We build fan filter units for clean-room ceilings and need a centrifugal blower with its own motor and speed control.
It pushes prefiltered room air into the plenum upstream of the filter, day and night.

1. Volume: 20,000 a year.
2. Duty: at least 250 m³/h against 450 Pa. An open outlet must not overload the drive.
3. Sound: it runs above people at work. Of two layouts that meet the duty, we want the quieter.
4. Supply: 200 to 240 V, 50/60 Hz, at most 190 W and 2.5 A. Harmonics to IEC 61000-3-2 class A.
5. Control: speed set by 0-10 V or PWM, with a speed pulse returned. Cables at least 400 mm long.
6. Outlet: it bolts to our plenum wall over a gasket, with four M6 bolts at 120 mm across by 114 mm high. The wall's opening is 100 mm square. These bolts are the only support, so the lowest sway frequency must lie at least 20% above running speed.
7. Inlet: on one side, at right angles to the outlet. It takes our guard or duct ring by four ST4.2 tapping screws on a 175 mm circle. We provide the guard.
8. Room: 300 mm high, 270 mm back from the plenum wall and 215 mm wide, free cables excluded. Mass at most 4 kg.
9. Environment: -25 to +50 °C. Motor and electronics to IP54. Nothing may rub in the air stream.
10. Life: 40,000 hours at 40 °C without greasing.
11. Service: motor and wheel come out together while the housing stays bolted to the plenum.

The designer's answer:

## What the duty asks of the wheel

250 m³/h is 0.069 m³/s. Against 450 Pa that is 31 W of air power, so 190 W of intake leaves room for a modest fan efficiency. Pressure, sound and room are the harder limits.

A wheel's pressure follows the square of its rim speed. I take 160 mm at 2,880 rpm: π × 0.16 × 48 = 24.1 m/s, and ρu² = 1.2 × 24.1² = 700 Pa. The duty needs 0.64 of that, which blades curved toward their travel can give.

| Choice | Sized at the brief's limits | Verdict |
|---|---|---|
| Forward-curved, 160 mm | 24 m/s | chosen |
| Backward-curved | gives about 0.45 ρu², so needs 29 m/s | better efficiency, but about 4 dB louder if the fifth-power rule, made for wheels of one kind, holds between two |
| Forward-curved, 180 mm | scroll grows to 259.5 × 180/160 = 292 mm; with 12.5 mm of flange below it, 304 mm | over 300 mm |
| Motor behind the scroll | adds the rotor's 60 mm to 194 mm of width | over 215 mm |
| Induction motor | 140 W at the shaft and about 50% efficiency: 280 W | over 190 W |

So the motor sits inside the drum, with its rotor outside its stator and the electronics behind it. Forward-curved blades draw more power as flow rises. The drive therefore holds intake to 170 W and slows to about 2,390 rpm at an open outlet. That is the torque case: 0.56 N m, or 140 W at the shaft.

## Guiding the air

The inlet mouth is 133 mm across, rounded at 11 mm, and ends 3.3 mm short of the wheel's end ring. That limits backflow without rubbing. The scroll is three widening arcs. Its inside stands 13.5 mm from the wheel at the front, 29.5 mm at the top, 53.5 mm at the back and 66 mm at the bottom. The tongue clears the wheel by 12.7 mm; closer would raise the blade tone.

Two pressed side plates lap a rolled wrap, with nine rivets a side.

## Hanging it all from one flange

The flange has a tab on each side of the duct, riveted at six places. The roof's two rivets are set from inside, because the scroll overhangs them. Gravity asks little: 35 N at about 0.11 m is 3.8 N m. Stiffness decides. With all four sides riveted I estimate the first sway at 68 Hz, against 48 Hz for the wheel.

## A wheel that runs true

There are 36 blades of 0.6 mm sheet, 62 mm long between disc and ring. One blade weighs about 4.5 g, so at 73 mm radius it pulls 0.0045 × 0.073 × 302² = 30 N. Four lugs share this, 7.5 N each on 1.2 mm²: 6 MPa. Two lugs at each end, in close slots, also set the blade's angle.

The drive disc's drawn neck centres the wheel on the rotor cup. Six rivets at 46 mm radius carry the torque: 0.56 / (6 × 0.046) = 2 N each.

## Motor, bearings and cooling

Eight ferrite magnets face a 12-tooth core across 0.8 mm. Two sealed 608 bearings stand 45 mm apart in the carrier's tube, with the 0.8 kg rotor's centre of mass between them. A wave spring draws both onto circlips with 25 N and takes out play.

For the spring and for assembly, the shaft slides in both inner rings. Only end friction then keeps those rings from creeping on the turning shaft. Whether it does stays open: it has to be worked out before the life test. If it falls short, the front ring must be bonded to the shaft and a stronger spring fitted.

Suction draws air through a labyrinth at the cup's mouth, past the potted winding and out of six vents. These open 866 mm², 18% of the rotor's section. A rubber seal, a tube cap, two grommets and two glands close the electronics room.

## Pieces at 20,000 a year

| Piece | Material | Process and what it asks |
|---|---|---|
| Inlet and motor plates, wrap | galvanised DX51D, 1 mm | pressed; wrap rolled, so tangent arcs |
| Outlet flange | DX51D, 1.5 mm | progressive die; corner reliefs |
| Drive disc, end ring | DX51D, 0.7 mm | blanked; bore, slots and outline in one stroke; the disc's neck then drawn |
| Blades, 36 | DX51D, 0.6 mm | stamped and curved to one radius |
| Rotor cup | DC01, 2 mm | deep drawn, restruck, painted; generous radii |
| Hub; shaft | S235; C45 | turned; shaft hardened and ground to one diameter |
| Carrier, cover | aluminium A380 | die cast with draft; seats machined |
| Stator core | M400-50A | stamped laminations, one outline |
| Slot insulators, 2 | PA6 V0 | moulded; 0.5° draft |
| Winding; encapsulation | copper; epoxy | wound; potted |
| Control board | FR4 | etched, routed, tested before assembly |

Magnets, bearings, circlips, spring, seals, power module, thermal cut-out, glands, warning label, cables and fasteners are bought.

## Building it from the back

1. Rivet the side plates to the wrap, then rivet in the flange.
2. Insulate, wind and pot the core. Feed its leads through the carrier and bond it on the tube.
3. Fit circlips and bearings.
4. Weld the hub into the cup, paint it and press in the shaft. Add wheel and magnets, then balance.
5. Pass the shaft through the bearings; fit spring, shim, clip and cap.
6. Fit thermal pad, board and seal. Connect the cables, then slide the cover, already labelled, home along them.
7. Pass the wheel into the scroll through the motor plate's 162 mm opening, which leaves 1 mm all round. Drive four screws.

## Check against the brief

| Need | Verdict |
|---|---|
| 20,000 a year | not shown: every made piece suits series tooling, but cycle times have to be worked out, first for setting 720,000 blades a year |
| 250 m³/h at 450 Pa | to be tested; estimate 300 m³/h at 500 Pa |
| Open outlet | to be tested; intake is held to 170 W |
| Sound | to be tested beside a backward-curved wheel; the slower-rim layout is chosen |
| 190 W, 2.5 A | to be tested, with full speed at 200 V: rated 170 W; 1.8 A at 230 V, about 2.1 A at 200 V. The harmonics' correction may lose 20 W at most |
| Harmonics | missed: by estimate over class A, 9th to 13th harmonics, at full power |
| Speed input, pulse output | to be tested; both are on the board |
| Cables 400 mm | met: 450 mm |
| Outlet pattern and opening | met: 120 × 114 mm, opening between the tabs 98.8 × 97.8 mm |
| Sway 20% above running speed | to be tested; estimate 68 against 48 Hz |
| Inlet, guard screws | met: on one side, square to the outlet; four 3.2 mm pilots on 175 mm |
| Room | met: 272 high, 244 deep, 194 mm wide over the glands |
| Mass 4 kg | met as drawn: rated 3.3 kg, 3.5 kg with all pieces summed, but without the correction |
| -25 to +50 °C, IP54 | to be tested; seal squeezed by about a quarter |
| Nothing rubs in the air stream | met: mouth to ring 3.3 mm, magnets to core 0.8 mm, hub to tube 0.5 mm; gap seals at cup and hub. Only the bearings' own lip seals rub, inside the tube |
| 40,000 h | to be tested for grease, ring creep and the board's capacitors. Bearing fatigue is no limit: 3.3 kN rating at about 70 N (25 N axial × 2.3, plus the radial load) gives (3,300/70)³ million turns, over 600,000 h |
| Service | met if the room opens on the motor side: four screws free motor and wheel, which come out there. That takes 81 mm of travel and the room leaves 21 mm, so the buyer must still say whether it opens |

The harmonics are the main weakness. The board has no power factor correction, and the limit applies to the blower itself, so the board must gain correction before release. Still to be worked out are its kind, a choke or a switched stage, its loss within the 190 W, its mass within the 0.5 kg left, and its room and cooling under the cover. Two smaller ones: the upper plenum bolt on the motor side takes a spanner, but no socket on a straight extension. Opening the electronics means waiting for the capacitors to drain, then sliding the cover back along its cables. Reaching in too early risks a shock, so a label on the cover's end says to cut the mains and wait five minutes. Before release the board needs a bleed resistor that makes this wait long enough, from 340 V to under 60 V. Its value has to be worked out with the correction, which may change the capacitors. The model still lacks the correction and the bleed resistor.

design.py (build123d, millimetres) builds the pieces and their assembly, and ends with product, the parts list, where each made piece names the folder of its shop programs. Its other words: bodies: what moves as one, the first standing still; joins: how the copies of a body hold; joints: a tree, each at 0 in the pose drawn; flexible: thin and springy; order: each copy with the way it comes from, and how far; show: about six seconds of the product at work; stands: false if it is held, hung or bolted down; mounted: what a wall, door or bench holds; set: formed after fitting; part_of: the larger machine; in_place: wound, tied or threaded where it sits; yearly: how many are made in a year; spec: the ratings, loads, sizes and flows of such a product; harnesses: wires and cables with their ends, holds and runs, cut to length; tolerances: datums, sizes and fits that matter, by piece. Part 1 of 2:

FILE: design.py
"""Single-inlet forward-curved blower with a 160 mm wheel and an external-rotor EC motor: 230 V, 170 W, 2880 rpm."""

from math import asin, cos, degrees, radians, sin, tan

from build123d import *


# Round pieces have Z along the wheel's axis, toward the inlet, and Y up. Stations (_AT) count from the scroll's middle.
AXIS_BACK, AXIS_HIGH = 108, 160.5
SHEET, THICK_SHEET = 1, 1.5

# Scroll, over the rims of its side plates
SCROLL_W = 104
FRONT, TOP, BACK, BOTTOM = -95.5, 111.5, 135.5, -148
SCROLL_R = (107, 122, 135.5)
SCROLL_C = ((FRONT + SCROLL_R[0], TOP - SCROLL_R[0]), (BACK - SCROLL_R[1], TOP - SCROLL_R[1]), (BACK - SCROLL_R[2], BOTTOM + SCROLL_R[2]))
RIM_H, RIM_R, RIM_START = 10, 3, 202.8  # the rim runs right up to the tongue
RIM_RELIEF = 1.2  # a slit between the rim's end and the cheek
BEAD_IN, BEAD_R, BEAD_DEEP, BEAD_START, BEAD_END = 7, 3.5, 1, 158, -86
ARROW_TIP, ARROW_L, ARROW_W, ARROW_HEAD, ARROW_DEEP = (-63.5, -103.5), 35, 11.5, 12, 0.7
THROAT_D, MOUTH_R, MOUTH_DEEP = 133, 11, 20
GUARD_PCD, GUARD_ANGLE, GUARD_HOLE = 175, 75, 3.2  # pilots for ST4.2 tapping screws
WHEEL_DOOR_D, MOTOR_SCREWS, NUT_HOLE, NUT_SHANK, NUT_H = 162, 4, 5.5, 0.9, 3.2  # motor plate: its opening and its press nuts
TONGUE_R, CHEEK_TOP = 5, -43
SEAM_RIVET, SEAM_HOLE, SEAM_IN = 2.4, 2.5, 6.5
RIM_HOLE, DUCT_HOLE = 2.6, 3.4  # in the outer sheets: the widest that ISO 15979 rivets fill
SEAM_ANGLES, SEAM_FLOOR_X = (188, 152, 96, 56, 13, -8, -45, -79), -37  # the same rivets on both rims

# Outlet flange, for four M6 bolts
FLANGE_W, FLANGE_H, FLANGE_CORNER = 140, 130, 2
BOLT_W, BOLT_H, BOLT_HOLE = 120, 114, 7
TAB_R, TAB_L, TAB_RELIEF = 1.5, 23, 6
TOP_TAB_L, TOP_RIVET_BACK, TAB_PLAY = 17, 10, 0.1  # riveted on all four sides the scroll sways at 68 Hz, and the wheel runs at 48
TAB_RIVET, TAB_HOLE, TAB_RIVET_BACK, TAB_RIVET_PITCH = 3.2, 3.3, 16, 48
DUCT_W = SCROLL_W - 2 * SHEET
DUCT_H = FLANGE_H - 2 * (AXIS_HIGH + BOTTOM + 2 * SHEET)
SPIGOT_W, SPIGOT_H = DUCT_W - 2 * TAB_PLAY, DUCT_H - 2 * TAB_PLAY
DUCT_END = THICK_SHEET + TAB_R - AXIS_BACK
DUCT_ROOF = BOTTOM + 2 * SHEET + DUCT_H
WRAP_W = SCROLL_W - 2 * RIM_R
TONGUE_ANGLE = 180 + degrees(asin((SCROLL_C[0][1] - DUCT_ROOF - SHEET - TONGUE_R) / (SCROLL_R[0] - SHEET + TONGUE_R)))

# Wheel
WHEEL_D, RING_BORE = 160, 136
WHEEL_W, WHEEL_AT, WHEEL_T = 62, -34, 0.7
BLADES, BLADE_PCD, BLADE_LEAN = 36, 148, -25
BLADE_T, BLADE_FLAT, BLADE_R, BLADE_BEND, BLADE_LIP = 0.6, 2, 7, 45, 1
LUG_W, SLOT_L, SLOT_W, LUG_HEAD = 2, 2.5, 0.7, (2.4, 1.3, 0.4)
WHEEL_RIVETS, WHEEL_RIVET, WHEEL_RIVET_HOLE, WHEEL_RIVET_PCD = 6, 3, 3.2, 92
NECK_BORE, NECK_R, NECK_H = 78.1, 2.5, 6  # the drive disc's neck centres the wheel on the painted cup

# Rotor
CUP_D, CUP_AT = 78, 23.5
CUP_T, BRIM_D, BRIM_R = 2, 102, 2
CUP_L = CUP_AT - WHEEL_AT + WHEEL_T + CUP_T
CUP_FLAT_D, CUP_CONE, CUP_CORNER = 26, 13, 10
VENTS, VENT_ANGLE, VENT_IN, VENT_OUT, VENT_W, VENT_CORNER = 6, 15, 17, 30, 12, 1.5
POLES, MAGNET_T, MAGNET_L, MAGNET_ARC, GLUE_GAP = 8, 5, 40, 40, 0.05
HUB_D, HUB_NOSE_D, HUB_NOSE, HUB_BORE, HUB_SEAT, HUB_PLAY = 21, 12, 1, 7.95, 0.5, 0.05
SHAFT_D, SHAFT_L, CHAMFER = 7.98, 76.5, 0.5  # 8 f6: it slides in both bearings and is tight in the hub

# Sealed bearings 608 (ISO 15). A wave spring behind a DIN 988 shim and a DIN 6799 clip draws both onto DIN 472 rings with 25 N
BEARING_D, BEARING_BORE, BEARING_W, INNER_RING_D, BALL_D, BALL_PLAY = 22, 8, 7, 12.5, 4, 0.03
FRONT_BEARING_AT, REAR_BEARING_AT = -3, -48
CIRCLIP_T, CIRCLIP_GROOVE_D, CIRCLIP_GROOVE_W = 1, 23, 1.1
SPRING_L, SHIM_T, CLIP_T, CLIP_GROOVE_D, CLIP_GROOVE_W = 3, 0.5, 0.9, 7, 0.95
HUB_AT = FRONT_BEARING_AT + BEARING_W
HUB_L = CUP_AT - CUP_T + HUB_SEAT - HUB_AT
SHAFT_AT = HUB_AT + HUB_L - SHAFT_L
SHIM_AT = REAR_BEARING_AT - SPRING_L - SHIM_T
CIRCLIPS_AT = (REAR_BEARING_AT + BEARING_W, FRONT_BEARING_AT - CIRCLIP_T)
CIRCLIP_GROOVES_AT = (CIRCLIPS_AT[0] + CIRCLIP_T - CIRCLIP_GROOVE_W, CIRCLIPS_AT[1])

# Stator
SLOTS, CORE_L, CORE_AT, CORE_BORE, AIR_GAP = 12, 36, -30, 26, 0.8
YOKE_R, SHOE_R, TOOTH_W, SLOT_MOUTH = 16, 29, 3.6, 2.4
LINER_T, LINER_L, LINER_IN, LINER_OUT, FENCE_H, FENCE_T, PLASTIC_DRAFT = 1.1, 17.8, 15.3, 30.4, 3, 1.1, 0.5
COIL_IN, COIL_OUT, COIL_END, RESIN_T = 17.4, 27.9, 6, 2.5
CUTOUT_C, CUTOUT_SIZE = (0, 22), (13.5, 5.4, RESIN_T)  # the thermal cut-out on the rear winding head
CORE_D = CUP_D - 2 * (CUP_T + MAGNET_T + AIR_GAP)

# Stator carrier and electronics cover; both count from their joint face
MOUNT_D, MOUNT_T = 170, 3  # the flange that laps the motor plate all round
PILOT_PLAY, PILOT_T, PILOT_H, COLLAR_D, COLLAR_T, COLLAR_H = 0.25, 2, 4, 73, 3.6, 14.5
CASE_D, ROOM_D, DRAFT = 135, 120, 3
CARRIER_H, FLOOR_T, TUBE_H, TUBE_FOOT_D, TUBE_PLAY = 7, 3, 64, 29, 0.05
COVER_H, COVER_T, COVER_FLANGE, COVER_CORNER, COVER_DRAFT = 43, 2, 3.5, 12, 2
CARRIER_GATE, COVER_GATE = (13, 16, 2.8), (1, 14, 2.5)  # stubs where the gates are trimmed
EAR_W, EAR_CORNER, M4, M4_CLEAR, WASHER_T = 11, 2, 4, 4.5, 0.5
COVER_PCD, COVER_ANGLES = 143, (45, 135, 225, 305)  # one ear stands out of step, so that the cover fits one way only
SEAL_BORE, SEAL_STRETCH, SEAL_CORD, GROOVE_W, GROOVE_DEEP = 124, 2, 2, 2.8, 1.5
GLAND_D, GLAND_BOSS_D, GLAND_BOSS, GLANDS = 12, 20, 4, ((30, -22), (30, 22))  # M12 x 1.5
LABEL_C, LABEL_SIZE = (-14, 0), (50, 30, 0.2)  # the shock warning, on the cover's end beside the glands
BOARD_D, BOARD_T, BOARD_LIFT, BOARD_PCD, BOARD_ANGLES, BOSS_D, M3, M3_CLEAR = 116, 1.6, 3, 104, (66, 122, 186, 298), 7, 3, 3.2
TAPPED = {M3: (2.5, 5.5, 7), M4: (3.3, 8, 10)}  # tap drill, depth of thread, depth of hole
EARTH, EARTH_BOSS_D, EARTH_LIFT, EARTH_NOTCH_D = (52, 0), 9, 6, 14
EYE_D, EYE_T, TERMINAL_L, BARREL_D, BARREL_H = 8, 0.8, 7, 3.4, 7
MODULE_C, MODULE_L, MODULE_W, MODULE_H, PAD_T, PAD_LAP = (-26, 21), 29, 12, 3.3, 1.5, 1
PLATE_AT = -SCROLL_W / 2
JOINT_AT = PLATE_AT - MOUNT_T
FLOOR_Z = CARRIER_H - FLOOR_T
BOARD_AT = JOINT_AT - BOARD_LIFT

# Wiring. The stator's leads rise in two sleeves, each through a grommet in the carrier and a window in the board that passes its plug
PHASE_LEADS, CUTOUT_LEADS, LEAD_PCD = (-22.5, -8), (3, CUTOUT_C[1]), 1.8
SLEEVE_D, SLEEVE_PROUD, ANCHOR_D, ANCHOR_H = 3.8, 6, 8, 4  # a sleeve's foot is potted in an anchor; its end stands proud of the board
GROMMET_HOLE, GROMMET_D, GROMMET_LIP = 6.5, 10, 1.5
WINDOWS, WINDOW_CORNER = (((-26.5, PHASE_LEADS[1]), 18, 10), (CUTOUT_LEADS, 9, 7.5)), 1.5  # middle, width and height of each
MAINS_PLUG, SIGNAL_PLUG, MOTOR_PLUG, CUTOUT_PLUG = (43, -24), (47, 16), (-30.5, 6), (-7.5, 16.5)  # first pins
CABLE_D, GLAND_THREAD, GLAND_GRIP, SHEATH_PROUD = 6, 8, 18, 4  # the sheaths end inside the cover
TAIL_L, TAIL_ENDS = 450, ((-205, 505), (-235, 485))  # the cables' free ends lie behind the scroll

ON_FLOOR = (Align.CENTER, Align.CENTER, Align.MIN)
HANGING = (Align.CENTER, Align.CENTER, Align.MAX)


def polar(r, angle, centre=(0, 0)):
    return centre[0] + r * cos(radians(angle)), centre[1] + r * sin(radians(angle))


def circle_of(pcd, count, start=0):
    return [polar(pcd / 2, start + k * 360 / count) for k in range(count)]


GUARD_HOLES = circle_of(GUARD_PCD, 4, GUARD_ANGLE)
MOUNT_ANGLES = [GUARD_ANGLE + k * 360 / MOTOR_SCREWS for k in range(MOTOR_SCREWS)]
NUT_HOLES = [polar(GUARD_PCD / 2, a) for a in MOUNT_ANGLES]
CHEEK_HOLE = (TAB_RIVET_BACK - AXIS_BACK, FLANGE_H / 2 - AXIS_HIGH)
BRIM_HOLES = circle_of(WHEEL_RIVET_PCD, WHEEL_RIVETS)
COVER_HOLES = [polar(COVER_PCD / 2, a) for a in COVER_ANGLES]
BOARD_HOLES = [polar(BOARD_PCD / 2, a) for a in BOARD_ANGLES]
LEADS = [PHASE_LEADS, CUTOUT_LEADS]


def on_scroll(angle, inset=0):
    """The point of the scroll whose outward normal has this angle."""
    k = 0 if angle > 90 else 1 if angle > 0 else 2
    return polar(SCROLL_R[k] - inset, angle, SCROLL_C[k])


SEAM = [(on_scroll(a), a) for a in SEAM_ANGLES] + [((SEAM_FLOOR_X, BOTTOM), -90)]


def cheek_edge():
    """From the rim's root down its relief, and over the outlet's roof."""
    x, y = on_scroll(RIM_START, RIM_R)
    return [(x, y), (x, y - RIM_RELIEF), (x - (y - RIM_RELIEF - CHEEK_TOP) / tan(radians(RIM_START)), CHEEK_TOP), (DUCT_END, CHEEK_TOP)]


def spiral(inset, start, end_x):
    """Three widening arcs, clockwise from the angle start, then the outlet's floor as far as end_x."""
    with BuildLine(mode=Mode.PRIVATE) as path:
        arcs = [CenterArc(c, r - inset, a, b - a) for c, r, a, b in zip(SCROLL_C, SCROLL_R, (start, 90, 0), (90, 0, -90))]
        Line(arcs[0] @ 1, arcs[1] @ 0)
        Line(arcs[1] @ 1, arcs[2] @ 0)
        Line(arcs[2] @ 1, (end_x, BOTTOM + inset))
    return path.wire()


def across(angle, inset):
    """A section plane through the scroll's edge: x outward, y along the axis."""
    return Plane(on_scroll(angle, inset), x_dir=polar(1, angle), z_dir=polar(1, angle - 90))


def side_pressing():
    """What both side plates share: rim, stiffening bead and flow arrow. The outer face is z = 0."""
    edge, bead = spiral(RIM_R, RIM_START, DUCT_END), spiral(BEAD_IN, BEAD_START, BEAD_END)
    half_arrow = [(ARROW_HEAD, ARROW_HEAD), (ARROW_HEAD, ARROW_W / 2), (ARROW_L, ARROW_W / 2)]
    with BuildPart() as plate:
        with BuildSketch():
            with BuildLine():
                add(edge)
                Polyline(*cheek_edge(), (DUCT_END, BOTTOM + RIM_R))
            make_face()
        extrude(amount=SHEET, dir=(0, 0, -1))
        for radius, mode in ((BEAD_R + SHEET, Mode.ADD), (BEAD_R, Mode.SUBTRACT)):
            with BuildSketch(across(BEAD_START, BEAD_IN)):
                with Locations((0, BEAD_R - BEAD_DEEP)):
                    Circle(radius)
            sweep(path=bead, mode=mode)
            for end, way in ((on_scroll(BEAD_START, BEAD_IN), BEAD_START), ((BEAD_END, BOTTOM + BEAD_IN), 90)):
                with Locations((*end, BEAD_R - BEAD_DEEP)):
                    Sphere(radius, arc_size3=180, rotation=(0, 0, way), align=None, mode=mode)
        split(bisect_by=Plane.XY, keep=Keep.BOTTOM)
        with BuildSketch(across(RIM_START, RIM_R)):
            for r, mode in ((RIM_R, Mode.ADD), (RIM_R - SHEET, Mode.SUBTRACT)):
                with Locations((0, -RIM_H)):
                    SlotCenterToCenter(2 * (RIM_H - RIM_R), 2 * r, rotation=90, mode=mode)
            Rectangle(RIM_H, RIM_H, align=(Align.MIN, Align.MAX), mode=Mode.INTERSECT)
        sweep(path=edge)
        for z, mode in ((-SHEET, Mode.ADD), (0, Mode.SUBTRACT)):
            with BuildSketch(Plane((*ARROW_TIP, z))):
                Polygon((0, 0), *[(x, -y) for x, y in half_arrow], *half_arrow[::-1], align=None)
                if z:
                    offset(amount=SHEET * tan(radians(22.5)), kind=Kind.INTERSECTION)
            extrude(amount=-ARROW_DEEP, taper=45, mode=mode)
    return plate.part


def seam_places(z):
    """On the outside of a rim, z pointing outward."""
    return [Plane((*at, z), x_dir=(0, 0, 1), z_dir=polar(1, a)).location for at, a in SEAM]


def pierced_side(holes, diameter):
    pressing = side_pressing()
    with BuildPart() as plate:
        add(pressing)
        with Locations(*holes):
            Hole(diameter / 2)
        with Locations(*seam_places(-SEAM_IN)):
            Hole(RIM_HOLE / 2, 2 * SHEET)
        with Locations(CHEEK_HOLE):
            Hole(DUCT_HOLE / 2)
    return plate.part


def neck(bore, radius, deep, wall):
    """A hole's edge drawn down from the face z = 0."""
    with BuildPart() as drawn:
        with BuildSketch(Plane.XZ.shift_origin((bore / 2 + radius, 0, 0))):
            for r, mode in ((radius, Mode.ADD), (radius - wall, Mode.SUBTRACT)):
                with Locations((0, -deep)):
                    SlotCenterToCenter(2 * (deep - radius), 2 * r, rotation=90, mode=mode)
            Rectangle(deep, deep, align=Align.MAX, mode=Mode.INTERSECT)
        revolve()
    return drawn.part


def inlet_mouth():
    return neck(THROAT_D, MOUTH_R, MOUTH_DEEP, SHEET)


def make_inlet_plate():
    side, mouth = pierced_side(GUARD_HOLES, GUARD_HOLE), inlet_mouth()
    with BuildPart() as plate:
        add(side)
        Hole(THROAT_D / 2 + MOUTH_R)
        add(mouth)
    return plate.part


def make_motor_plate():
    side = mirror(pierced_side(NUT_HOLES, NUT_HOLE), Plane.XY)
    with BuildPart() as plate:
        add(side)
        Hole(WHEEL_DOOR_D / 2)
    return plate.part


def make_wrap():
    """Rolled strip. It lies inside both rims; its tongue is wider, and meets the plates' cheeks."""
    skins = [spiral(inset, TONGUE_ANGLE, DUCT_END) for inset in (SHEET, 2 * SHEET)]
    centre = on_scroll(TONGUE_ANGLE, SHEET - TONGUE_R)
    with BuildPart() as wrap:
        with BuildSketch():
            with BuildLine():
                add(skins)
                Line(on_scroll(TONGUE_ANGLE, SHEET), on_scroll(TONGUE_ANGLE, 2 * SHEET))
                Line((DUCT_END, BOTTOM + SHEET), (DUCT_END, BOTTOM + 2 * SHEET))
            make_face()
        extrude(amount=WRAP_W / 2, both=True)
        with BuildSketch():
            with BuildLine():
                inner, outer = (CenterArc(centre, r, -90, TONGUE_ANGLE - 90, mode=Mode.PRIVATE) for r in (TONGUE_R, TONGUE_R + SHEET))
                add([inner, outer])
                Line(inner @ 1, outer @ 1)
                Polyline(inner @ 0, (DUCT_END, DUCT_ROOF + SHEET), (DUCT_END, DUCT_ROOF), outer @ 0)
            make_face()
        extrude(amount=DUCT_W / 2, both=True)
        for side in (1, -1):
            with Locations(*seam_places(side * (SCROLL_W / 2 - SEAM_IN))):
                Hole(SEAM_HOLE / 2, 3 * SHEET)
            for back, y in ((TAB_RIVET_BACK, BOTTOM), (TOP_RIVET_BACK, DUCT_ROOF)):
                with Locations(Pos(back - AXIS_BACK, y, side * TAB_RIVET_PITCH / 2) * Rot(X=90)):
                    Hole(DUCT_HOLE / 2, 3 * SHEET)
    return wrap.part


# The flange's tabs: where each lies round the opening, the duct's size across and along it, its length, its rivets
PAIR = (-TAB_RIVET_PITCH / 2, TAB_RIVET_PITCH / 2)
TABS = (*[(angle, SPIGOT_W, SPIGOT_H, TAB_L, [(0, TAB_RIVET_BACK)]) for angle in (0, 180)],
        (270, SPIGOT_H, SPIGOT_W, TAB_L, [(y, TAB_RIVET_BACK) for y in PAIR]),
        (90, SPIGOT_H, SPIGOT_W, TOP_TAB_L, [(y, TOP_RIVET_BACK) for y in PAIR]))


def flange_tab(span, width, length, rivets):
    """A mitred tab, bent back into the duct on the +X side of the opening."""
    bend, half = TAB_R + THICK_SHEET, width / 2 + TAB_R - TAB_RELIEF
    side = [(half, 0), (half, bend + THICK_SHEET), (half - length + bend + THICK_SHEET, length)]
    with BuildPart() as tab:
        with BuildSketch(Plane.XZ.shift_origin((span / 2 + TAB_R, 0, 0))):
            for r, mode in ((bend, Mode.ADD), (TAB_R, Mode.SUBTRACT)):
                with Locations((0, length)):
                    SlotCenterToCenter(2 * (length - bend), 2 * r, rotation=90, mode=mode)
            Rectangle(length, length, align=(Align.MAX, Align.MIN), mode=Mode.INTERSECT)
        extrude(amount=half, both=True)
        with BuildSketch(Plane.YZ):
            Polygon(*side, *[(-y, z) for y, z in side[::-1]], align=None)
            with Locations(*rivets):
                Circle(TAB_HOLE / 2, mode=Mode.SUBTRACT)
        extrude(amount=span, mode=Mode.INTERSECT)
    return tab.part


def make_outlet_flange():
    tabs = [Rot(Z=angle) * flange_tab(*sizes) for angle, *sizes in TABS]
    with BuildPart() as flange:
        with BuildSketch():
            RectangleRounded(FLANGE_W, FLANGE_H, FLANGE_CORNER)
            RectangleRounded(SPIGOT_W + 2 * TAB_R, SPIGOT_H + 2 * TAB_R, FLANGE_CORNER, mode=Mode.SUBTRACT)
            with GridLocations(BOLT_W, BOLT_H, 2, 2):
                Circle(BOLT_HOLE / 2, mode=Mode.SUBTRACT)
        extrude(amount=THICK_SHEET)
        add(tabs)
    return flange.part


BLADE_MID = BLADE_R + BLADE_T / 2
LUG_PLACES = [Pos(side * BLADE_FLAT / 2, -BLADE_MID) * Rot(Z=-side * BLADE_BEND / 2) * Pos(0, BLADE_MID) for side in (1, -1)]
BLADE_PLACES = [Rot(Z=k * 360 / BLADES) * Pos(BLADE_PCD / 2, 0) * Rot(Z=BLADE_LEAN) for k in range(BLADES)]
SLOT_PLACES = [blade * lug for blade in BLADE_PLACES for lug in LUG_PLACES]


def scoop(length):
    """The blade's curve, hollow toward -Y."""
    corner = BLADE_FLAT / 2 + BLADE_MID * tan(radians(BLADE_BEND / 2))
    tip = polar(corner - BLADE_FLAT / 2 + BLADE_LIP, -BLADE_BEND, (corner, 0))
    with BuildPart() as strip:
        with BuildSketch():
            with BuildLine():
                FilletPolyline((-tip[0], tip[1]), (-corner, 0), (corner, 0), tip, radius=BLADE_MID)
            trace(line_width=BLADE_T)
        extrude(amount=length / 2, both=True)
    return strip.part


def make_blade():
    """Two lugs at each end set its angle in close slots, and are upset behind them."""
    body, long = scoop(WHEEL_W), scoop(WHEEL_W + 2 * WHEEL_T)
    with BuildPart() as blade:
        with Locations(*LUG_PLACES):
            Box(LUG_W, LUG_W, 2 * WHEEL_W)
        add(long, mode=Mode.INTERSECT)
        add(body)
        with Locations(*[Pos(Z=WHEEL_W / 2 + WHEEL_T) * place for place in LUG_PLACES]):
            heads = Box(*LUG_HEAD, align=ON_FLOOR)
        mirror(heads, Plane.XY)
    return blade.part


def slotted_disc(bore):
    with BuildPart() as disc:
        with BuildSketch():
            Circle(WHEEL_D / 2)
            Circle(bore / 2, mode=Mode.SUBTRACT)
            with Locations(*SLOT_PLACES):
                SlotOverall(SLOT_L, SLOT_W, mode=Mode.SUBTRACT)
        extrude(amount=WHEEL_T)
    return disc.part


def make_end_ring():
    return slotted_disc(RING_BORE)


def disc_neck():
    return Rot(X=180) * neck(NECK_BORE, NECK_R, NECK_H, WHEEL_T)


def make_drive_disc():
    """Centred on the rotor cup by its neck, and riveted to the brim."""
    slotted, drawn = slotted_disc(NECK_BORE + 2 * NECK_R), disc_neck()
    with BuildPart() as disc:
        add([slotted, drawn])
        with Locations(*BRIM_HOLES):
            Hole(WHEEL_RIVET_HOLE / 2)
    return disc.part


def cup_form(inset, across_brim=BRIM_D):
    """The solid under the cup's outside (inset 0) or inside (inset CUP_T). The crown is z = 0."""
    r, flat = CUP_D / 2 - inset, CUP_FLAT_D / 2 - inset * tan(radians(CUP_CONE / 2))
    shoulder, brim, base = -inset - (r - flat) * tan(radians(CUP_CONE)), CUP_T - inset - CUP_L, -CUP_L - CUP_T
    with BuildPart() as form:
        with BuildSketch(Plane.XZ) as section:
            Polygon((0, base), (across_brim / 2, base), (across_brim / 2, brim), (r, brim), (r, shoulder), (flat, -inset), (0, -inset), align=None)
            fillet(section.vertices().sort_by_distance((r, brim))[0], BRIM_R + inset)
            fillet(section.vertices().filter_by(lambda v: v.X > 1 and v.Y > -CUP_L / 2), CUP_CORNER - inset)
        revolve()
    return form.part


def make_rotor_cup():
    outside, inside = cup_form(0), cup_form(CUP_T)
    with BuildSketch() as vent:
        with Locations((VENT_IN, 0)):
            Rectangle(VENT_OUT - VENT_IN, VENT_W, align=(Align.MIN, Align.CENTER))
        fillet(vent.vertices().group_by(Axis.X)[0], VENT_W / 2 - 1)
        fillet(vent.vertices().group_by(Axis.X)[-1], VENT_CORNER)
    with BuildPart() as cup:
        add(outside)
        add(inside, mode=Mode.SUBTRACT)
        with BuildSketch():
            with PolarLocations(0, VENTS, VENT_ANGLE):
                add(vent.sketch)
        extrude(amount=-CUP_L, mode=Mode.SUBTRACT)
        with Locations(*BRIM_HOLES):
            Hole(WHEEL_RIVET_HOLE / 2)
        with Locations((0, 0, -CUP_T)):  # the hub's seat, coined by the punch that sizes the bore
            Hole((HUB_D + HUB_PLAY) / 2, HUB_SEAT)
    return cup.part


def make_hub():
    """Laser welded in its seat in the crown. Its nose bears on the front inner ring; its body runs in the bearing tube's mouth as a gap seal."""
    with BuildPart() as hub:
        for d, z in ((HUB_NOSE_D, 0), (HUB_D, HUB_NOSE)):
            with Locations((0, 0, z)):
                Cylinder(d / 2, HUB_L - z, align=ON_FLOOR)
        with Locations(Rot(X=180)):
            CounterSinkHole(HUB_BORE / 2, HUB_BORE / 2 + CHAMFER, counter_sink_angle=90)
    return hub.part


def make_shaft():
    with BuildPart() as shaft:
        Cylinder(SHAFT_D / 2, SHAFT_L, align=ON_FLOOR)
        chamfer(shaft.edges().filter_by(GeomType.CIRCLE), CHAMFER)
        with BuildSketch(Plane.XY.offset(SHIM_AT - SHAFT_AT)):
            Circle(SHAFT_D)
            Circle(CLIP_GROOVE_D / 2, mode=Mode.SUBTRACT)
        extrude(amount=-CLIP_GROOVE_W, mode=Mode.SUBTRACT)
    return shaft.part


def slot_corners(inset):
    """A winding slot about the X axis, between two parallel teeth."""
    half = radians(180 / SLOTS)
    floor, flank, shoe = YOKE_R + inset, TOOTH_W / 2 + inset, SHOE_R - inset
    side = [(floor, floor * tan(half) - flank / cos(half)), (shoe * cos(half) + flank * sin(half), shoe * sin(half) - flank * cos(half))]
    return [*[(x, -y) for x, y in side], (shoe / cos(half), 0), *side[::-1]]


def make_stator_core():
    with BuildPart() as core:
        with BuildSketch():
            Circle(CORE_D / 2)
            Circle(CORE_BORE / 2, mode=Mode.SUBTRACT)
            with PolarLocations(0, SLOTS, 180 / SLOTS):
                Polygon(*slot_corners(0), align=None, mode=Mode.SUBTRACT)
            with PolarLocations(SHOE_R, SLOTS, 180 / SLOTS):
                Rectangle(YOKE_R, SLOT_MOUTH, mode=Mode.SUBTRACT)
        extrude(amount=CORE_L)
    return core.part


def make_slot_insulator():
    """A half shell: a star on the core's end (z = 0), a liner down each slot, and two fences for the end turns."""
    lean = LINER_L * tan(radians(PLASTIC_DRAFT))
    with BuildPart() as liner:
        for top, tip, mode in ((0, lean, Mode.ADD), (LINER_T, LINER_T - lean, Mode.SUBTRACT)):
            for z, inset in ((0, top), (-LINER_L, tip)):
                with BuildSketch(Plane.XY.offset(z)):
                    Polygon(*slot_corners(inset), align=None)
            loft(ruled=True, mode=mode)
        with BuildSketch(Plane.YZ.offset(CORE_D / 2)):
            Trapezoid(SLOT_MOUTH + 2 * lean, LINER_L, 90 - PLASTIC_DRAFT, align=(Align.CENTER, Align.MAX))
        extrude(amount=-2 * SLOT_MOUTH, mode=Mode.SUBTRACT)
    with BuildPart() as shell:
        for inner, outer, high in ((LINER_IN, LINER_OUT, LINER_T), (LINER_IN, LINER_IN + FENCE_T, LINER_T + FENCE_H), (LINER_OUT - FENCE_T, LINER_OUT, LINER_T + FENCE_H)):
            with BuildSketch():
                Circle(outer)
                Circle(inner, mode=Mode.SUBTRACT)
            extrude(amount=high)
        with BuildSketch():
            with PolarLocations(0, SLOTS, 180 / SLOTS):
                Polygon(*slot_corners(LINER_T), align=None)
            with PolarLocations(SHOE_R, SLOTS, 180 / SLOTS):
                Rectangle(YOKE_R, SLOT_MOUTH)
        extrude(amount=LINER_T + FENCE_H, mode=Mode.SUBTRACT)
        with PolarLocations(0, SLOTS, 180 / SLOTS):
            add(liner.part)
    return shell.part


def make_winding():
    """The room that twelve tooth coils fill: three phases in star."""
    with BuildPart() as winding:
        with BuildSketch(Plane.XZ):
            with Locations(((COIL_IN + COIL_OUT) / 2, 0)):
                RectangleRounded(COIL_OUT - COIL_IN, CORE_L + 2 * COIL_END, 2)
        revolve()
        with PolarLocations(COIL_IN, SLOTS):
            Box(COIL_OUT, TOOTH_W + 2 * LINER_T, CORE_L + 2 * LINER_T, mode=Mode.SUBTRACT)
    return winding.part


def make_encapsulation():
    """Resin over both winding heads and down the slots' mouths: it keeps dust, water and fingers off the wire."""
    winding, star = make_winding(), CORE_L / 2 + LINER_T
    with BuildPart() as resin:
        with BuildSketch(Plane.XZ) as head:
            with Locations((LINER_IN, star)):
                Trapezoid(LINER_OUT - LINER_IN, COIL_END + RESIN_T - LINER_T, 90 - DRAFT, align=Align.MIN)
            fillet(head.vertices().group_by(Axis.Y)[-1], 2)
            with Locations((LINER_IN, star), (LINER_OUT, star)):
                Rectangle(2 * FENCE_T, 2 * FENCE_H, mode=Mode.SUBTRACT)
        revolve()
        mirror(about=Plane.XY)
        with PolarLocations(SHOE_R, SLOTS, 180 / SLOTS):  # it also fills the slots' crevices
            Box(SLOT_MOUTH, SLOT_MOUTH, 2 * (star + FENCE_H))
        add(winding, mode=Mode.SUBTRACT)
        with Locations(*[(*at, -CORE_L / 2 - COIL_END) for at in LEADS]):  # anchors, which take the pull off the leads' joints and plug the sleeves
            Cone(ANCHOR_D / 2 - (RESIN_T + ANCHOR_H) * tan(radians(DRAFT)), ANCHOR_D / 2, RESIN_T + ANCHOR_H, align=HANGING)
            Cylinder(SLEEVE_D / 2, RESIN_T + ANCHOR_H, align=HANGING, mode=Mode.SUBTRACT)
        with Locations((*CUTOUT_C, -CORE_L / 2 - COIL_END)):
            Box(*CUTOUT_SIZE, align=HANGING, mode=Mode.SUBTRACT)
    return resin.part


def eared(diameter, pcd, angles):
    """A round flange with a screw ear at each angle."""
    with BuildSketch(mode=Mode.PRIVATE) as outline:
        Circle(diameter / 2)
        for angle in angles:
            RectangleRounded((pcd + EAR_W) / 2, EAR_W, EAR_CORNER, rotation=angle, align=(Align.MIN, Align.CENTER))
        fillet([v for v in outline.vertices() if abs(Vector(v).length - diameter / 2) < 0.01 and abs(v.Y) > 0.01], 2)
    return outline.sketch


def make_stator_carrier(machined=True):
    """Die casting. Its flange shuts the opening that the wheel comes in by, and a pilot ring centres it there.

    Toward the rotor: the bearing tube, and a labyrinth collar inside the cup's mouth. Toward the board: seal groove, bosses and heat pad.
    """
    flange, case = eared(MOUNT_D, GUARD_PCD, MOUNT_ANGLES), eared(CASE_D, COVER_PCD, COVER_ANGLES)
    slope, shoulder = tan(radians(DRAFT)), CORE_AT - JOINT_AT
    with BuildPart() as carrier:
        extrude(flange, MOUNT_T, taper=DRAFT)
        extrude(case, CARRIER_H, taper=DRAFT)
        with BuildSketch(Plane.XZ):
            for r, z, wall, high in ((WHEEL_DOOR_D / 2 - PILOT_PLAY, MOUNT_T, PILOT_T, PILOT_H), (COLLAR_D / 2, CARRIER_H, COLLAR_T, COLLAR_H)):
                with Locations((r, z)):
                    Trapezoid(wall, high, 90 - DRAFT, align=(Align.MAX, Align.MIN))
        revolve()
        Cone(ROOM_D / 2, ROOM_D / 2 - 2 * FLOOR_Z * slope, FLOOR_Z, align=ON_FLOOR, mode=Mode.SUBTRACT)
        with Locations((0, 0, CARRIER_H)):
            Cone(TUBE_FOOT_D / 2 + (shoulder - CARRIER_H) * slope, TUBE_FOOT_D / 2, shoulder - CARRIER_H, align=ON_FLOOR)
        for places, d, lift in ((BOARD_HOLES, BOSS_D, BOARD_LIFT), ([EARTH], EARTH_BOSS_D, EARTH_LIFT)):
            with Locations(*[(*at, -lift) for at in places]):
                Cone(d / 2, d / 2 + (lift + FLOOR_Z) * slope, lift + FLOOR_Z, align=ON_FLOOR)
        with BuildSketch(Plane((*MODULE_C, FLOOR_Z))):
            RectangleRounded(MODULE_L - PAD_LAP, MODULE_W - PAD_LAP, 2)
        extrude(amount=MODULE_H + PAD_T - BOARD_LIFT - FLOOR_Z, taper=2 * DRAFT)
        for z, within in ((FLOOR_Z, CASE_D), (CARRIER_H, ROOM_D), (MOUNT_T, WHEEL_DOOR_D - PILOT_T)):
            fillet([e for e in carrier.edges().filter_by_position(Axis.Z, z - 0.01, z + 0.01) if (e @ 0).length < within / 2], 0.8)
        with BuildSketch(Plane.XZ):
            with Locations(((SEAL_BORE + GROOVE_W) / 2, 0)):
                Trapezoid(GROOVE_W + 4 * GROOVE_DEEP * slope, GROOVE_DEEP, 90 - 2 * DRAFT, align=(Align.CENTER, Align.MIN))
        revolve(mode=Mode.SUBTRACT)
        with Locations((MOUNT_D / 2, 0)):
            Box(*CARRIER_GATE, align=ON_FLOOR)
        if machined:
            with Locations((0, 0, shoulder)):
                Cylinder((CORE_BORE - TUBE_PLAY) / 2, TUBE_H - shoulder, align=ON_FLOOR)
            with Locations(Pos(Z=FLOOR_Z) * Rot(X=180)):
                CounterSinkHole(BEARING_D / 2, BEARING_D / 2 + CHAMFER, counter_sink_angle=90)
            with Locations(*[(0, 0, z - JOINT_AT) for z in CIRCLIP_GROOVES_AT]):
                Cylinder(CIRCLIP_GROOVE_D / 2, CIRCLIP_GROOVE_W, align=ON_FLOOR, mode=Mode.SUBTRACT)
            chamfer(carrier.edges().group_by(Axis.Z)[-1], CHAMFER)
            for places, d in ((NUT_HOLES, M4_CLEAR), (COVER_HOLES, M4), (LEADS, GROMMET_HOLE)):
                with Locations(*places):
                    Hole(d / 2)
            for places, d, lift in ((BOARD_HOLES, M3, BOARD_LIFT), ([EARTH], M4, EARTH_LIFT)):
                core, tapped, drilled = TAPPED[d]
                with Locations(*[(*at, -lift) for at in places]):
                    Cylinder(d / 2, tapped, align=ON_FLOOR, mode=Mode.SUBTRACT)
                    Cylinder(core / 2, drilled, align=ON_FLOOR, mode=Mode.SUBTRACT)
    return carrier.part


def cover_room():
    with BuildPart() as room:
        Cone(ROOM_D / 2 - (COVER_H - COVER_T) * tan(radians(COVER_DRAFT)), ROOM_D / 2, COVER_H - COVER_T, align=HANGING)
        fillet(room.edges().sort_by(Axis.Z)[0], COVER_CORNER - COVER_T)
    return room.part


def make_electronics_cover(machined=True):
    outline, room = eared(CASE_D, COVER_PCD, COVER_ANGLES), cover_room()
    slope = tan(radians(COVER_DRAFT))
    with BuildPart() as cover:
        Cone(ROOM_D / 2 + COVER_T - COVER_H * slope, ROOM_D / 2 + COVER_T, COVER_H, align=HANGING)
        fillet(cover.edges().sort_by(Axis.Z)[0], COVER_CORNER)
        extrude(outline, -COVER_FLANGE, taper=DRAFT)
        with Locations((CASE_D / 2, 0)):
            Box(*COVER_GATE, align=HANGING)
        with Locations(*[(*at, -COVER_H) for at in GLANDS]):
            Cone(GLAND_BOSS_D / 2, GLAND_BOSS_D / 2 + 2 * GLAND_BOSS * slope, GLAND_BOSS, align=HANGING)
        fillet([e for f in cover.faces().filter_by(Plane.XY) for w in f.inner_wires() for e in w.edges()], 1)
        add(room, mode=Mode.SUBTRACT)
        if machined:
            for places, d in ((COVER_HOLES, M4_CLEAR), (GLANDS, GLAND_D)):
                with Locations(*places):
                    Hole(d / 2)
    return cover.part


def make_control_board():
    """Its parts face the cover, so that its Y is the carrier's -Y."""
    with BuildPart() as board:
        with BuildSketch():
            Circle(BOARD_D / 2)
            with Locations((EARTH[0] + EARTH_NOTCH_D / 2, 0)):
                SlotCenterToCenter(EARTH_NOTCH_D, EARTH_NOTCH_D, mode=Mode.SUBTRACT)
            with Locations(*[(x, -y) for x, y in BOARD_HOLES]):
                Circle(M3_CLEAR / 2, mode=Mode.SUBTRACT)
            for (x, y), width, height in WINDOWS:
                with Locations((x, -y)):
                    RectangleRounded(width, height, WINDOW_CORNER, mode=Mode.SUBTRACT)
        extrude(amount=BOARD_T)
    return board.part


# Bought parts
def make_round(*steps, bore=0):
    """A stack of (diameter, from z, to z)."""
    with BuildPart() as part:
        for d, low, high in steps:
            with Locations((0, 0, low)):
                Cylinder(d / 2, high - low, align=ON_FLOOR)
        if bore:
            Hole(bore / 2)
    return part.part


def make_screw(d, length, head_d, head_h):
    with BuildPart() as screw:
        Cylinder(head_d / 2, head_h, align=ON_FLOOR)
        fillet(screw.edges().sort_by(Axis.Z)[-1], head_h / 2)
        Cylinder(d / 2, length, align=HANGING)
        with Locations(Pos(Z=head_h), Pos(Z=head_h) * Rot(Z=90)):
            Box(d, d / 5, head_h, mode=Mode.SUBTRACT)
    return screw.part


def make_blind_rivet(d, grip, tail):
    """As set: a domed head on z = 0, and the bulb behind the grip."""
    with BuildPart() as rivet:
        Cylinder(d, d / 3, align=ON_FLOOR)
        Cylinder(d / 2, grip, align=HANGING)
        with Locations((0, 0, -grip)):
            Cylinder(0.7 * d, tail, align=HANGING)
        rims = rivet.edges().filter_by(GeomType.CIRCLE).sort_by(Axis.Z)
        fillet([rims[0], rims[-1]], d / 4)
        Hole(d / 4, grip / 2)
    return rivet.part


def make_wheel_rivet():
    grip, r, head_r, head_h = WHEEL_T + CUP_T, WHEEL_RIVET / 2, 2.6, 1.8
    with BuildPart() as rivet:
        with BuildSketch(Plane.XZ):
            with BuildLine():
                Polyline((head_r, 0), (r, 0), (r, -grip), (head_r, -grip))
                axis = Line((0, head_h), (0, -grip - head_h))
                TangentArc(axis @ 0, (head_r, 0), tangent=(1, 0))
                TangentArc(axis @ 1, (head_r, -grip), tangent=(1, 0))
            make_face()
        revolve()
    return rivet.part


def make_press_nut():
    with BuildPart() as nut:
        with BuildSketch():
            RegularPolygon(7 / 2, 6, major_radius=False)
        extrude(amount=NUT_H)
        Cylinder(NUT_HOLE / 2, NUT_SHANK, align=HANGING)
        Hole(M4 / 2)
    return nut.part


def make_cable_gland():
    body = make_round((GLAND_D, -GLAND_THREAD, 5.5), (16.8, 5.5, 22))
    with BuildPart() as gland:
        add(body)
        fillet(gland.edges().sort_by(Axis.Z)[-1], 3)
        with BuildSketch():
            RegularPolygon(15 / 2, 6, major_radius=False)
        extrude(amount=3.5)
        Hole(CABLE_D / 2)
    return gland.part


def make_tube_cap():
    """Shuts the bearing tube off from the electronics room; the board behind it keeps it in."""
    plug = make_round((BEARING_D + 3, -5.5, 0), (BEARING_D + 0.4, 0, 2.5))
    with BuildPart() as cap:
        add(plug)
        Hole(8, 4.5)
    return cap.part


def make_magnet():
    outer = CUP_D / 2 - CUP_T
    with BuildPart() as magnet:
        with BuildSketch(Plane.XZ):
            with Locations((outer - MAGNET_T, 0)):
                Rectangle(MAGNET_T - GLUE_GAP, MAGNET_L, align=(Align.MIN, Align.CENTER))
        revolve(revolution_arc=MAGNET_ARC)
    return magnet.part


def make_bearing_ring(outside, bore, mode):
    plain = make_round((outside, 0, BEARING_W), bore=bore)
    with BuildPart() as ring:
        add(plain)
        with Locations((0, 0, BEARING_W / 2)):
            Torus((BEARING_D + BEARING_BORE) / 4, BALL_D / 2 + BALL_PLAY * (mode == Mode.SUBTRACT), mode=mode)
    return ring.part


def make_shaft_clip():
    with BuildPart() as clip:
        with BuildSketch():
            Circle(CLIP_GROOVE_D)
            Circle(CLIP_GROOVE_D / 2, mode=Mode.SUBTRACT)
            Rectangle(CLIP_GROOVE_D, CLIP_GROOVE_D - 1, align=(Align.MIN, Align.CENTER), mode=Mode.SUBTRACT)
        extrude(amount=CLIP_T)
    return clip.part


def make_circlip():
    """DIN 472, as it sits in its groove."""
    r, back, lug, gap = CIRCLIP_GROOVE_D / 2, 2.5, 4, 4
    eyes = [polar(r - lug / 2 - 0.1, a) for a in (24, -24)]
    with BuildPart() as ring:
        with BuildSketch():
            Circle(r)
            Circle(r - back, mode=Mode.SUBTRACT)
            with Locations(*eyes):
                Circle(lug / 2)
                Circle(lug / 4, mode=Mode.SUBTRACT)
            Rectangle(2 * r, gap, align=(Align.MIN, Align.CENTER), mode=Mode.SUBTRACT)
        extrude(amount=CIRCLIP_T)
    return ring.part


def make_earth_terminal():
    with BuildPart() as terminal:
        Cylinder(EYE_D / 2, EYE_T, align=ON_FLOOR)
        Box(TERMINAL_L, BARREL_D, EYE_T, align=(Align.MAX, Align.CENTER, Align.MIN))
        with Locations((-TERMINAL_L, 0)):
            Cylinder(BARREL_D / 2, BARREL_H, align=ON_FLOOR)
        Hole(M4_CLEAR / 2)
    return terminal.part


def make_block(*sizes):
    """Boxes that stand on z = 0."""
    with BuildPart() as block:
        for size in sizes:
            Box(*size, align=ON_FLOOR)
    return block.part


AXIS = Plane((0, AXIS_BACK, AXIS_HIGH), x_dir=(0, 1, 0), z_dir=(1, 0, 0)).location
OUTLET = Pos(0, 0, FLANGE_H / 2) * Rot(X=-90) * Rot(Z=180)
BACKWARD = Rot(X=180)


def at(station, place=(0, 0)):
    return AXIS * Pos(*place, station)


def point(station, place=(0, 0)):
    return [station, AXIS_BACK + place[0], AXIS_HIGH + place[1]]

SEAM_RIVETS = [AXIS * place for side in (1, -1) for place in seam_places(side * (SCROLL_W / 2 - SEAM_IN))]
FROM_OUTSIDE, FROM_INSIDE = Pos(X=TAB_PLAY + SHEET) * Rot(Y=90), Pos(X=-THICK_SHEET) * Rot(Y=-90)  # the scroll overhangs the roof's rivets
TAB_RIVETS = [OUTLET * Rot(Z=angle) * Pos(span / 2, *place) * (FROM_INSIDE if angle == 90 else FROM_OUTSIDE) for angle, span, _, _, rivets in TABS for place in rivets]
CASE_SCREWS = [at(JOINT_AT - under, p) * BACKWARD for under, places in ((COVER_FLANGE, COVER_HOLES), (0, NUT_HOLES)) for p in places]
EARTH_SEAT = at(JOINT_AT - EARTH_LIFT, EARTH) * BACKWARD
CORE_MID, GLAND_AT = CORE_AT + CORE_L / 2, JOINT_AT - COVER_H - GLAND_BOSS
GRIP_AT, SHEATH_AT = GLAND_AT - GLAND_GRIP, GLAND_AT + GLAND_THREAD + SHEATH_PROUD
HEAD_AT, GROMMET_AT, PARTS_AT = CORE_AT - COIL_END, JOINT_AT + FLOOR_Z + FLOOR_T / 2, BOARD_AT - BOARD_T

if __name__ == "__main__":
    blade, magnet, insulator = make_blade(), make_magnet(), make_slot_insulator()
    seam_rivet, tab_rivet = make_blind_rivet(SEAM_RIVET, 2 * SHEET, 2), make_blind_rivet(TAB_RIVET, SHEET + TAB_PLAY + THICK_SHEET, 4.5)
    inner_ring = make_bearing_ring(INNER_RING_D, BEARING_BORE, Mode.ADD)
    outer_ring = make_bearing_ring(BEARING_D, INNER_RING_D + 0.2, Mode.SUBTRACT)
    grommet = make_round((GROMMET_D, -GROMMET_LIP, 0), (GROMMET_HOLE, 0, FLOOR_T), (GROMMET_D, FLOOR_T, FLOOR_T + GROMMET_LIP), bore=SLEEVE_D)
    gland, press_nut, wheel_rivet, circlip = make_cable_gland(), make_press_nut(), make_wheel_rivet(), make_circlip()
    lock_washer, board_washer = make_round((9, 0, WASHER_T), bore=4.3), make_round((7, 0, WASHER_T), bore=M3_CLEAR)
    case_screw, board_screw = make_screw(M4, 10, 8, 3.1), make_screw(M3, 6, 5.6, 2.4)
    assembly = Compound(children=[
        at(0) * make_wrap(),  # Wrap-1
        at(SCROLL_W / 2) * make_inlet_plate(),  # Inlet plate-1
        at(PLATE_AT) * make_motor_plate(),  # Motor plate-1
        OUTLET * make_outlet_flange(),  # Outlet flange-1
        *[place * seam_rivet for place in SEAM_RIVETS],  # Seam rivet
        *[place * tab_rivet for place in TAB_RIVETS],  # Flange rivet
        *[at(PLATE_AT + SHEET, p) * press_nut for p in NUT_HOLES],  # Press nut
        at(WHEEL_AT - WHEEL_T) * make_drive_disc(),  # Drive disc-1
        *[at(WHEEL_AT + WHEEL_W / 2) * place * blade for place in BLADE_PLACES],  # Blade
        at(WHEEL_AT + WHEEL_W) * make_end_ring(),  # End ring-1
        at(CUP_AT) * make_rotor_cup(),  # Rotor cup-1
        *[at(WHEEL_AT, p) * wheel_rivet for p in BRIM_HOLES],  # Wheel rivet
        at(HUB_AT) * make_hub(),  # Hub-1
        at(SHAFT_AT) * make_shaft(),  # Shaft-1
        *[at(CORE_MID) * Rot(Z=k * 360 / POLES) * magnet for k in range(POLES)],  # Magnet
        *[at(z) * inner_ring for z in (REAR_BEARING_AT, FRONT_BEARING_AT)],  # Bearing inner ring
        *[at(z) * outer_ring for z in (REAR_BEARING_AT, FRONT_BEARING_AT)],  # Bearing outer ring
        *[at(z) * circlip for z in CIRCLIPS_AT],  # Circlip
        at(REAR_BEARING_AT - SPRING_L) * make_round((11.5, 0, SPRING_L), bore=9),  # Preload spring-1
        at(SHIM_AT) * make_round((14, 0, SHIM_T), bore=BEARING_BORE + 0.1),  # Shim-1
        at(SHIM_AT - CLIP_T) * make_shaft_clip(),  # Shaft clip-1
        at(JOINT_AT) * make_stator_carrier(),  # Stator carrier-1
        at(CORE_AT) * make_stator_core(),  # Stator core-1
        at(CORE_AT + CORE_L) * insulator,  # Slot insulator-1
        at(CORE_AT) * BACKWARD * insulator,  # Slot insulator-2
        at(CORE_MID) * make_winding(),  # Winding-1
        at(HEAD_AT, CUTOUT_C) * BACKWARD * make_block(CUTOUT_SIZE),  # Thermal cut-out-1
        at(CORE_MID) * make_encapsulation(),  # Encapsulation-1
        at(JOINT_AT + FLOOR_Z) * make_tube_cap(),  # Tube cap-1
        *[at(JOINT_AT + FLOOR_Z, p) * grommet for p in LEADS],  # Lead grommet
        at(BOARD_AT + MODULE_H, MODULE_C) * make_block((MODULE_L + 2 * PAD_LAP, MODULE_W + 2 * PAD_LAP, PAD_T)),  # Thermal pad-1
        at(BOARD_AT, MODULE_C) * make_block((MODULE_L, MODULE_W, MODULE_H), (27.2, 17, 0.5)),  # Power module-1
        at(BOARD_AT) * BACKWARD * make_control_board(),  # Control board-1
        *[at(BOARD_AT - BOARD_T, p) * BACKWARD * board_washer for p in BOARD_HOLES],  # Board washer
        *[at(BOARD_AT - BOARD_T - WASHER_T, p) * BACKWARD * board_screw for p in BOARD_HOLES],  # Board screw
        EARTH_SEAT * make_earth_terminal(),  # Earth terminal-1
        EARTH_SEAT * Pos(Z=EYE_T + WASHER_T) * make_screw(M4, 8, 8, 3.1),  # Earth screw-1
        at(JOINT_AT + GROOVE_DEEP / 2) * Torus((SEAL_BORE + SEAL_CORD) / 2, SEAL_CORD / 2),  # Cover seal-1
        at(JOINT_AT) * make_electronics_cover(),  # Electronics cover-1
        at(JOINT_AT - COVER_H, LABEL_C) * BACKWARD * make_block(LABEL_SIZE),  # Warning label-1
        *[at(GLAND_AT, p) * BACKWARD * gland for p in GLANDS],  # Cable gland
        *[place * lock_washer for place in (*CASE_SCREWS, EARTH_SEAT * Pos(Z=EYE_T))],  # Lock washer
        *[place * Pos(Z=WASHER_T) * case_screw for place in CASE_SCREWS],  # Case screw
    ])


def copies(name, last, first=1):
    return [f"{name}-{k}" for k in range(first, last + 1)]


def made(folder, material, finish, **more):
    return {"folder": folder, "material": material, "finish": finish, **more}


def put(names, way, travel):
    return {"put": names if isinstance(names, list) else [names], "from": way, "travel": travel}


def riveted(name, places):
    return [put(f"{name}-{k}", list(place.z_axis.direction), 12) for k, place in enumerate(places, 1)]


def over_board(high, x, y):
    return point(PARTS_AT - high, (x, y))


def plug(ref, after):
    """Its housing goes on once the contacts are through the grommet or gland."""
    return {"board": "Control board-1", "ref": ref, "fitted_in_place": True, "after": after}


def stator_leads(name, source, start, place, ref, wires, amps, arch):
    """Leads for 300 V and 150 C in a silicone-glass sleeve; above the board they arch over to their header."""
    pins = {str(k + 1): point(start, polar(LEAD_PCD / 2, k * 360 / len(wires), place)) for k in range(len(wires))}
    return {"name": name, "after": "@stator",
            "ends": {"stator": {"on": source, "by": "lead", "at": point(start, place), "out": MOTOR_SIDE, "pins": pins}, ref: plug(ref, "Board screw-4")},
            "holds": {"grommet": {"by": f"Lead grommet-{LEADS.index(place) + 1}", "at": point(GROMMET_AT, place), "along": MOTOR_SIDE},
                      "sleeve end": {"at": over_board(SLEEVE_PROUD, *place), "along": MOTOR_SIDE}},
            "runs": [{"via": ["stator", start - GROMMET_AT, "grommet", GROMMET_AT - PARTS_AT + SLEEVE_PROUD, "sleeve end"], "cover": "sleeve"}, ["sleeve end", *arch, ref]],
            "wires": [[net, f"stator.{k}", f"{ref}.{way}", f"AWG22 XLPE {colour}", amps] for k, (net, way, colour) in enumerate(wires, 1)]}


def cable(name, mm2, kind, k, cores, ends, runs):
    """From the host's terminals through gland k, whose nut is tightened last, at a mark on the sheath."""
    return {"name": name, "after": "Earth terminal-1",
            "ends": {"host": {"by": "open", "at": [*TAIL_ENDS[k], CABLE_D / 2], "out": [0, -1, 0]},
                     "sheath end": {"by": "strip", "at": point(SHEATH_AT, GLANDS[k]), "along": INLET_SIDE}, **ends},
            "holds": {"gland": {"by": f"Cable gland-{k + 1}", "at": point(GRIP_AT, GLANDS[k]), "along": INLET_SIDE, "after": "Case screw-4"}},
            "runs": [["host", TAIL_L, "gland", SHEATH_AT - GRIP_AT, "sheath end"], *runs],
            "cables": [{"kind": f"{len(cores)}x{mm2} {kind}", "d": CABLE_D, "from": "host", "to": "sheath end",
                        "cores": [[net, str(n), str(n), colour, amps] for n, (net, _, colour, amps) in enumerate(cores, 1)]}],
            "wires": [[net, f"sheath end.{n}", to, f"{mm2} mm2 {colour}", amps] for n, (net, to, colour, amps) in enumerate(cores, 1)]}


GALVANISED = "galvanised steel DX51D"
INLET_SIDE, MOTOR_SIDE = [1, 0, 0], [-1, 0, 0]
MOTOR_WIRES = (("U", 1, "black"), ("V", 3, "grey"), ("W", 5, "orange"))  # net, way of the plug, colour
CUTOUT_WIRES = (("+15V", 1, "white"), ("VGATE", 2, "white"))
MAINS_CORES = (("L", "J1.1", "brown", 1.8), ("N", "J1.3", "blue", 1.8), ("PE", "earth.1", "green-yellow", 0))  # net, where it ends, colour, amps
CONTROL_CORES = (("TACH", "J2.1", "white", 0.01), ("COM", "J2.2", "blue", 0.02), ("SET", "J2.3", "yellow", 0.001), ("+10V", "J2.4", "red", 0.01))

product = {
    "name": "Centrifugal blower for a fan filter unit",
    "yearly": 20000,
    "part_of": "fan filter unit",
    "stands": False,
    "mounted": ["Outlet flange-1"],
    "pieces": {
        "Wrap": made("wrap", GALVANISED, "zinc steel"),
        "Inlet plate": made("inlet_plate", GALVANISED, "zinc steel"),
        "Motor plate": made("motor_plate", GALVANISED, "zinc steel"),
        "Outlet flange": made("outlet_flange", GALVANISED, "zinc steel"),
        "Drive disc": made("drive_disc", GALVANISED, "zinc steel"),
        "Blade": made("blade", GALVANISED, "zinc steel", set=True),
        "End ring": made("end_ring", GALVANISED, "zinc steel"),
        "Rotor cup": made("rotor_cup", "steel DC01", "#2f4272 paint"),
        "Hub": made("hub", "mild steel S235", "steel"),
        "Shaft": made("shaft", "steel C45", "steel"),
        "Stator carrier": made("stator_carrier", "aluminium A380", "aluminium"),
        "Stator core": made("stator_core", "electrical steel M400-50A", "steel"),
        "Slot insulator": made("slot_insulator", "PA6 V0", "black plastic"),
        "Winding": made("winding", "copper winding", "copper"),
        "Encapsulation": made("encapsulation", "cast epoxy", "black plastic"),
        "Control board": made("control_board", "FR4", "green plastic"),
        "Electronics cover": made("electronics_cover", "aluminium A380", "aluminium"),
        "Seam rivet": {"bought": "blind rivet 2.4 x 6, ISO 15979", "material": "steel", "finish": "zinc steel", "grams": 0.3, "set": True},
        "Flange rivet": {"bought": "multi-grip blind rivet 3.2 x 9, for a grip of 1 to 4", "material": "steel", "finish": "zinc steel", "grams": 0.7, "set": True},
        "Wheel rivet": {"bought": f"RIVET {WHEEL_RIVET}x{WHEEL_T + CUP_T}", "set": True},  # named by its grip; DIN 660 3 x 7 before it is set
        "Press nut": {"bought": "hexagon press nut M4 with a knurled shank, for 1 mm sheet", "material": "steel", "finish": "zinc steel", "grams": 0.8,
                      "threads": [{"male": False, "d": M4, "pitch": 0.7, "from": [0, 0, NUT_H], "to": [0, 0, -NUT_SHANK]}]},
        "Magnet": {"bought": "ferrite arc magnet Y30, R37 x 5 x 40, 40 degrees", "material": "ceramic ferrite magnet", "finish": "dark grey paint", "grams": 23},
        "Bearing inner ring": {"bought": "sealed ball bearing 608-2RS", "material": "steel", "finish": "steel"},
        "Bearing outer ring": {"bought": "sealed ball bearing 608-2RS", "material": "steel", "finish": "steel"},
        "Circlip": {"bought": "retaining ring DIN 472 22 x 1", "material": "spring steel", "finish": "blackened steel", "flexible": True},
        "Preload spring": {"bought": "crest-to-crest wave spring 11.5 x 9, free length 5.5, 10 N/mm", "material": "spring steel", "finish": "steel", "grams": 0.2},
        "Shim": {"bought": "shim ring 8 x 14 x 0.5, DIN 988", "material": "steel", "finish": "steel"},
        "Shaft clip": {"bought": "DIN6799 7"},
        "Lead grommet": {"bought": "rubber grommet, bore 3.5, for a 6.5 hole in a 3 wall", "material": "silicone", "finish": "black rubber", "grams": 0.3},  # drawn as stretched on its sleeve
        "Tube cap": {"bought": "hollow rubber plug for a 22 hole", "material": "silicone", "finish": "black rubber"},  # drawn unsqueezed
        "Thermal pad": {"bought": "soft insulating thermal pad, 2 thick, 3 W/mK, 6 kV", "material": "silicone", "finish": "grey rubber", "grams": 2},  # drawn as squeezed
        "Power module": {"bought": "three-phase MOSFET module FSB50550AS", "material": "epoxy moulding compound", "finish": "black plastic", "grams": 3},
        "Thermal cut-out": {"bought": "insulated bimetal motor protector, opens at 120 C", "material": "PBT-GF30 V0", "finish": "white plastic", "grams": 1},
        "Earth terminal": {"bought": "angled ring terminal M4", "material": "copper", "finish": "zinc steel"},
        "Cover seal": {"bought": f"ORING {SEAL_BORE - SEAL_STRETCH}x{SEAL_CORD}"},  # stretched into its groove; squeezed by a quarter but drawn round
        "Cable gland": {"bought": "GLAND M12"},
        "Warning label": {"bought": "self-adhesive polyester label 50 x 30 with the shock sign: mains off, wait 5 minutes before opening", "material": "PET film", "finish": "white plastic", "grams": 0.4},
        "Board screw": {"bought": "ISO7045 M3x6"},
        "Earth screw": {"bought": "ISO7045 M4x8"},
        "Case screw": {"bought": "ISO7045 M4x10"},
        "Lock washer": {"bought": "DIN137 M4"},  # both kinds are drawn pressed flat
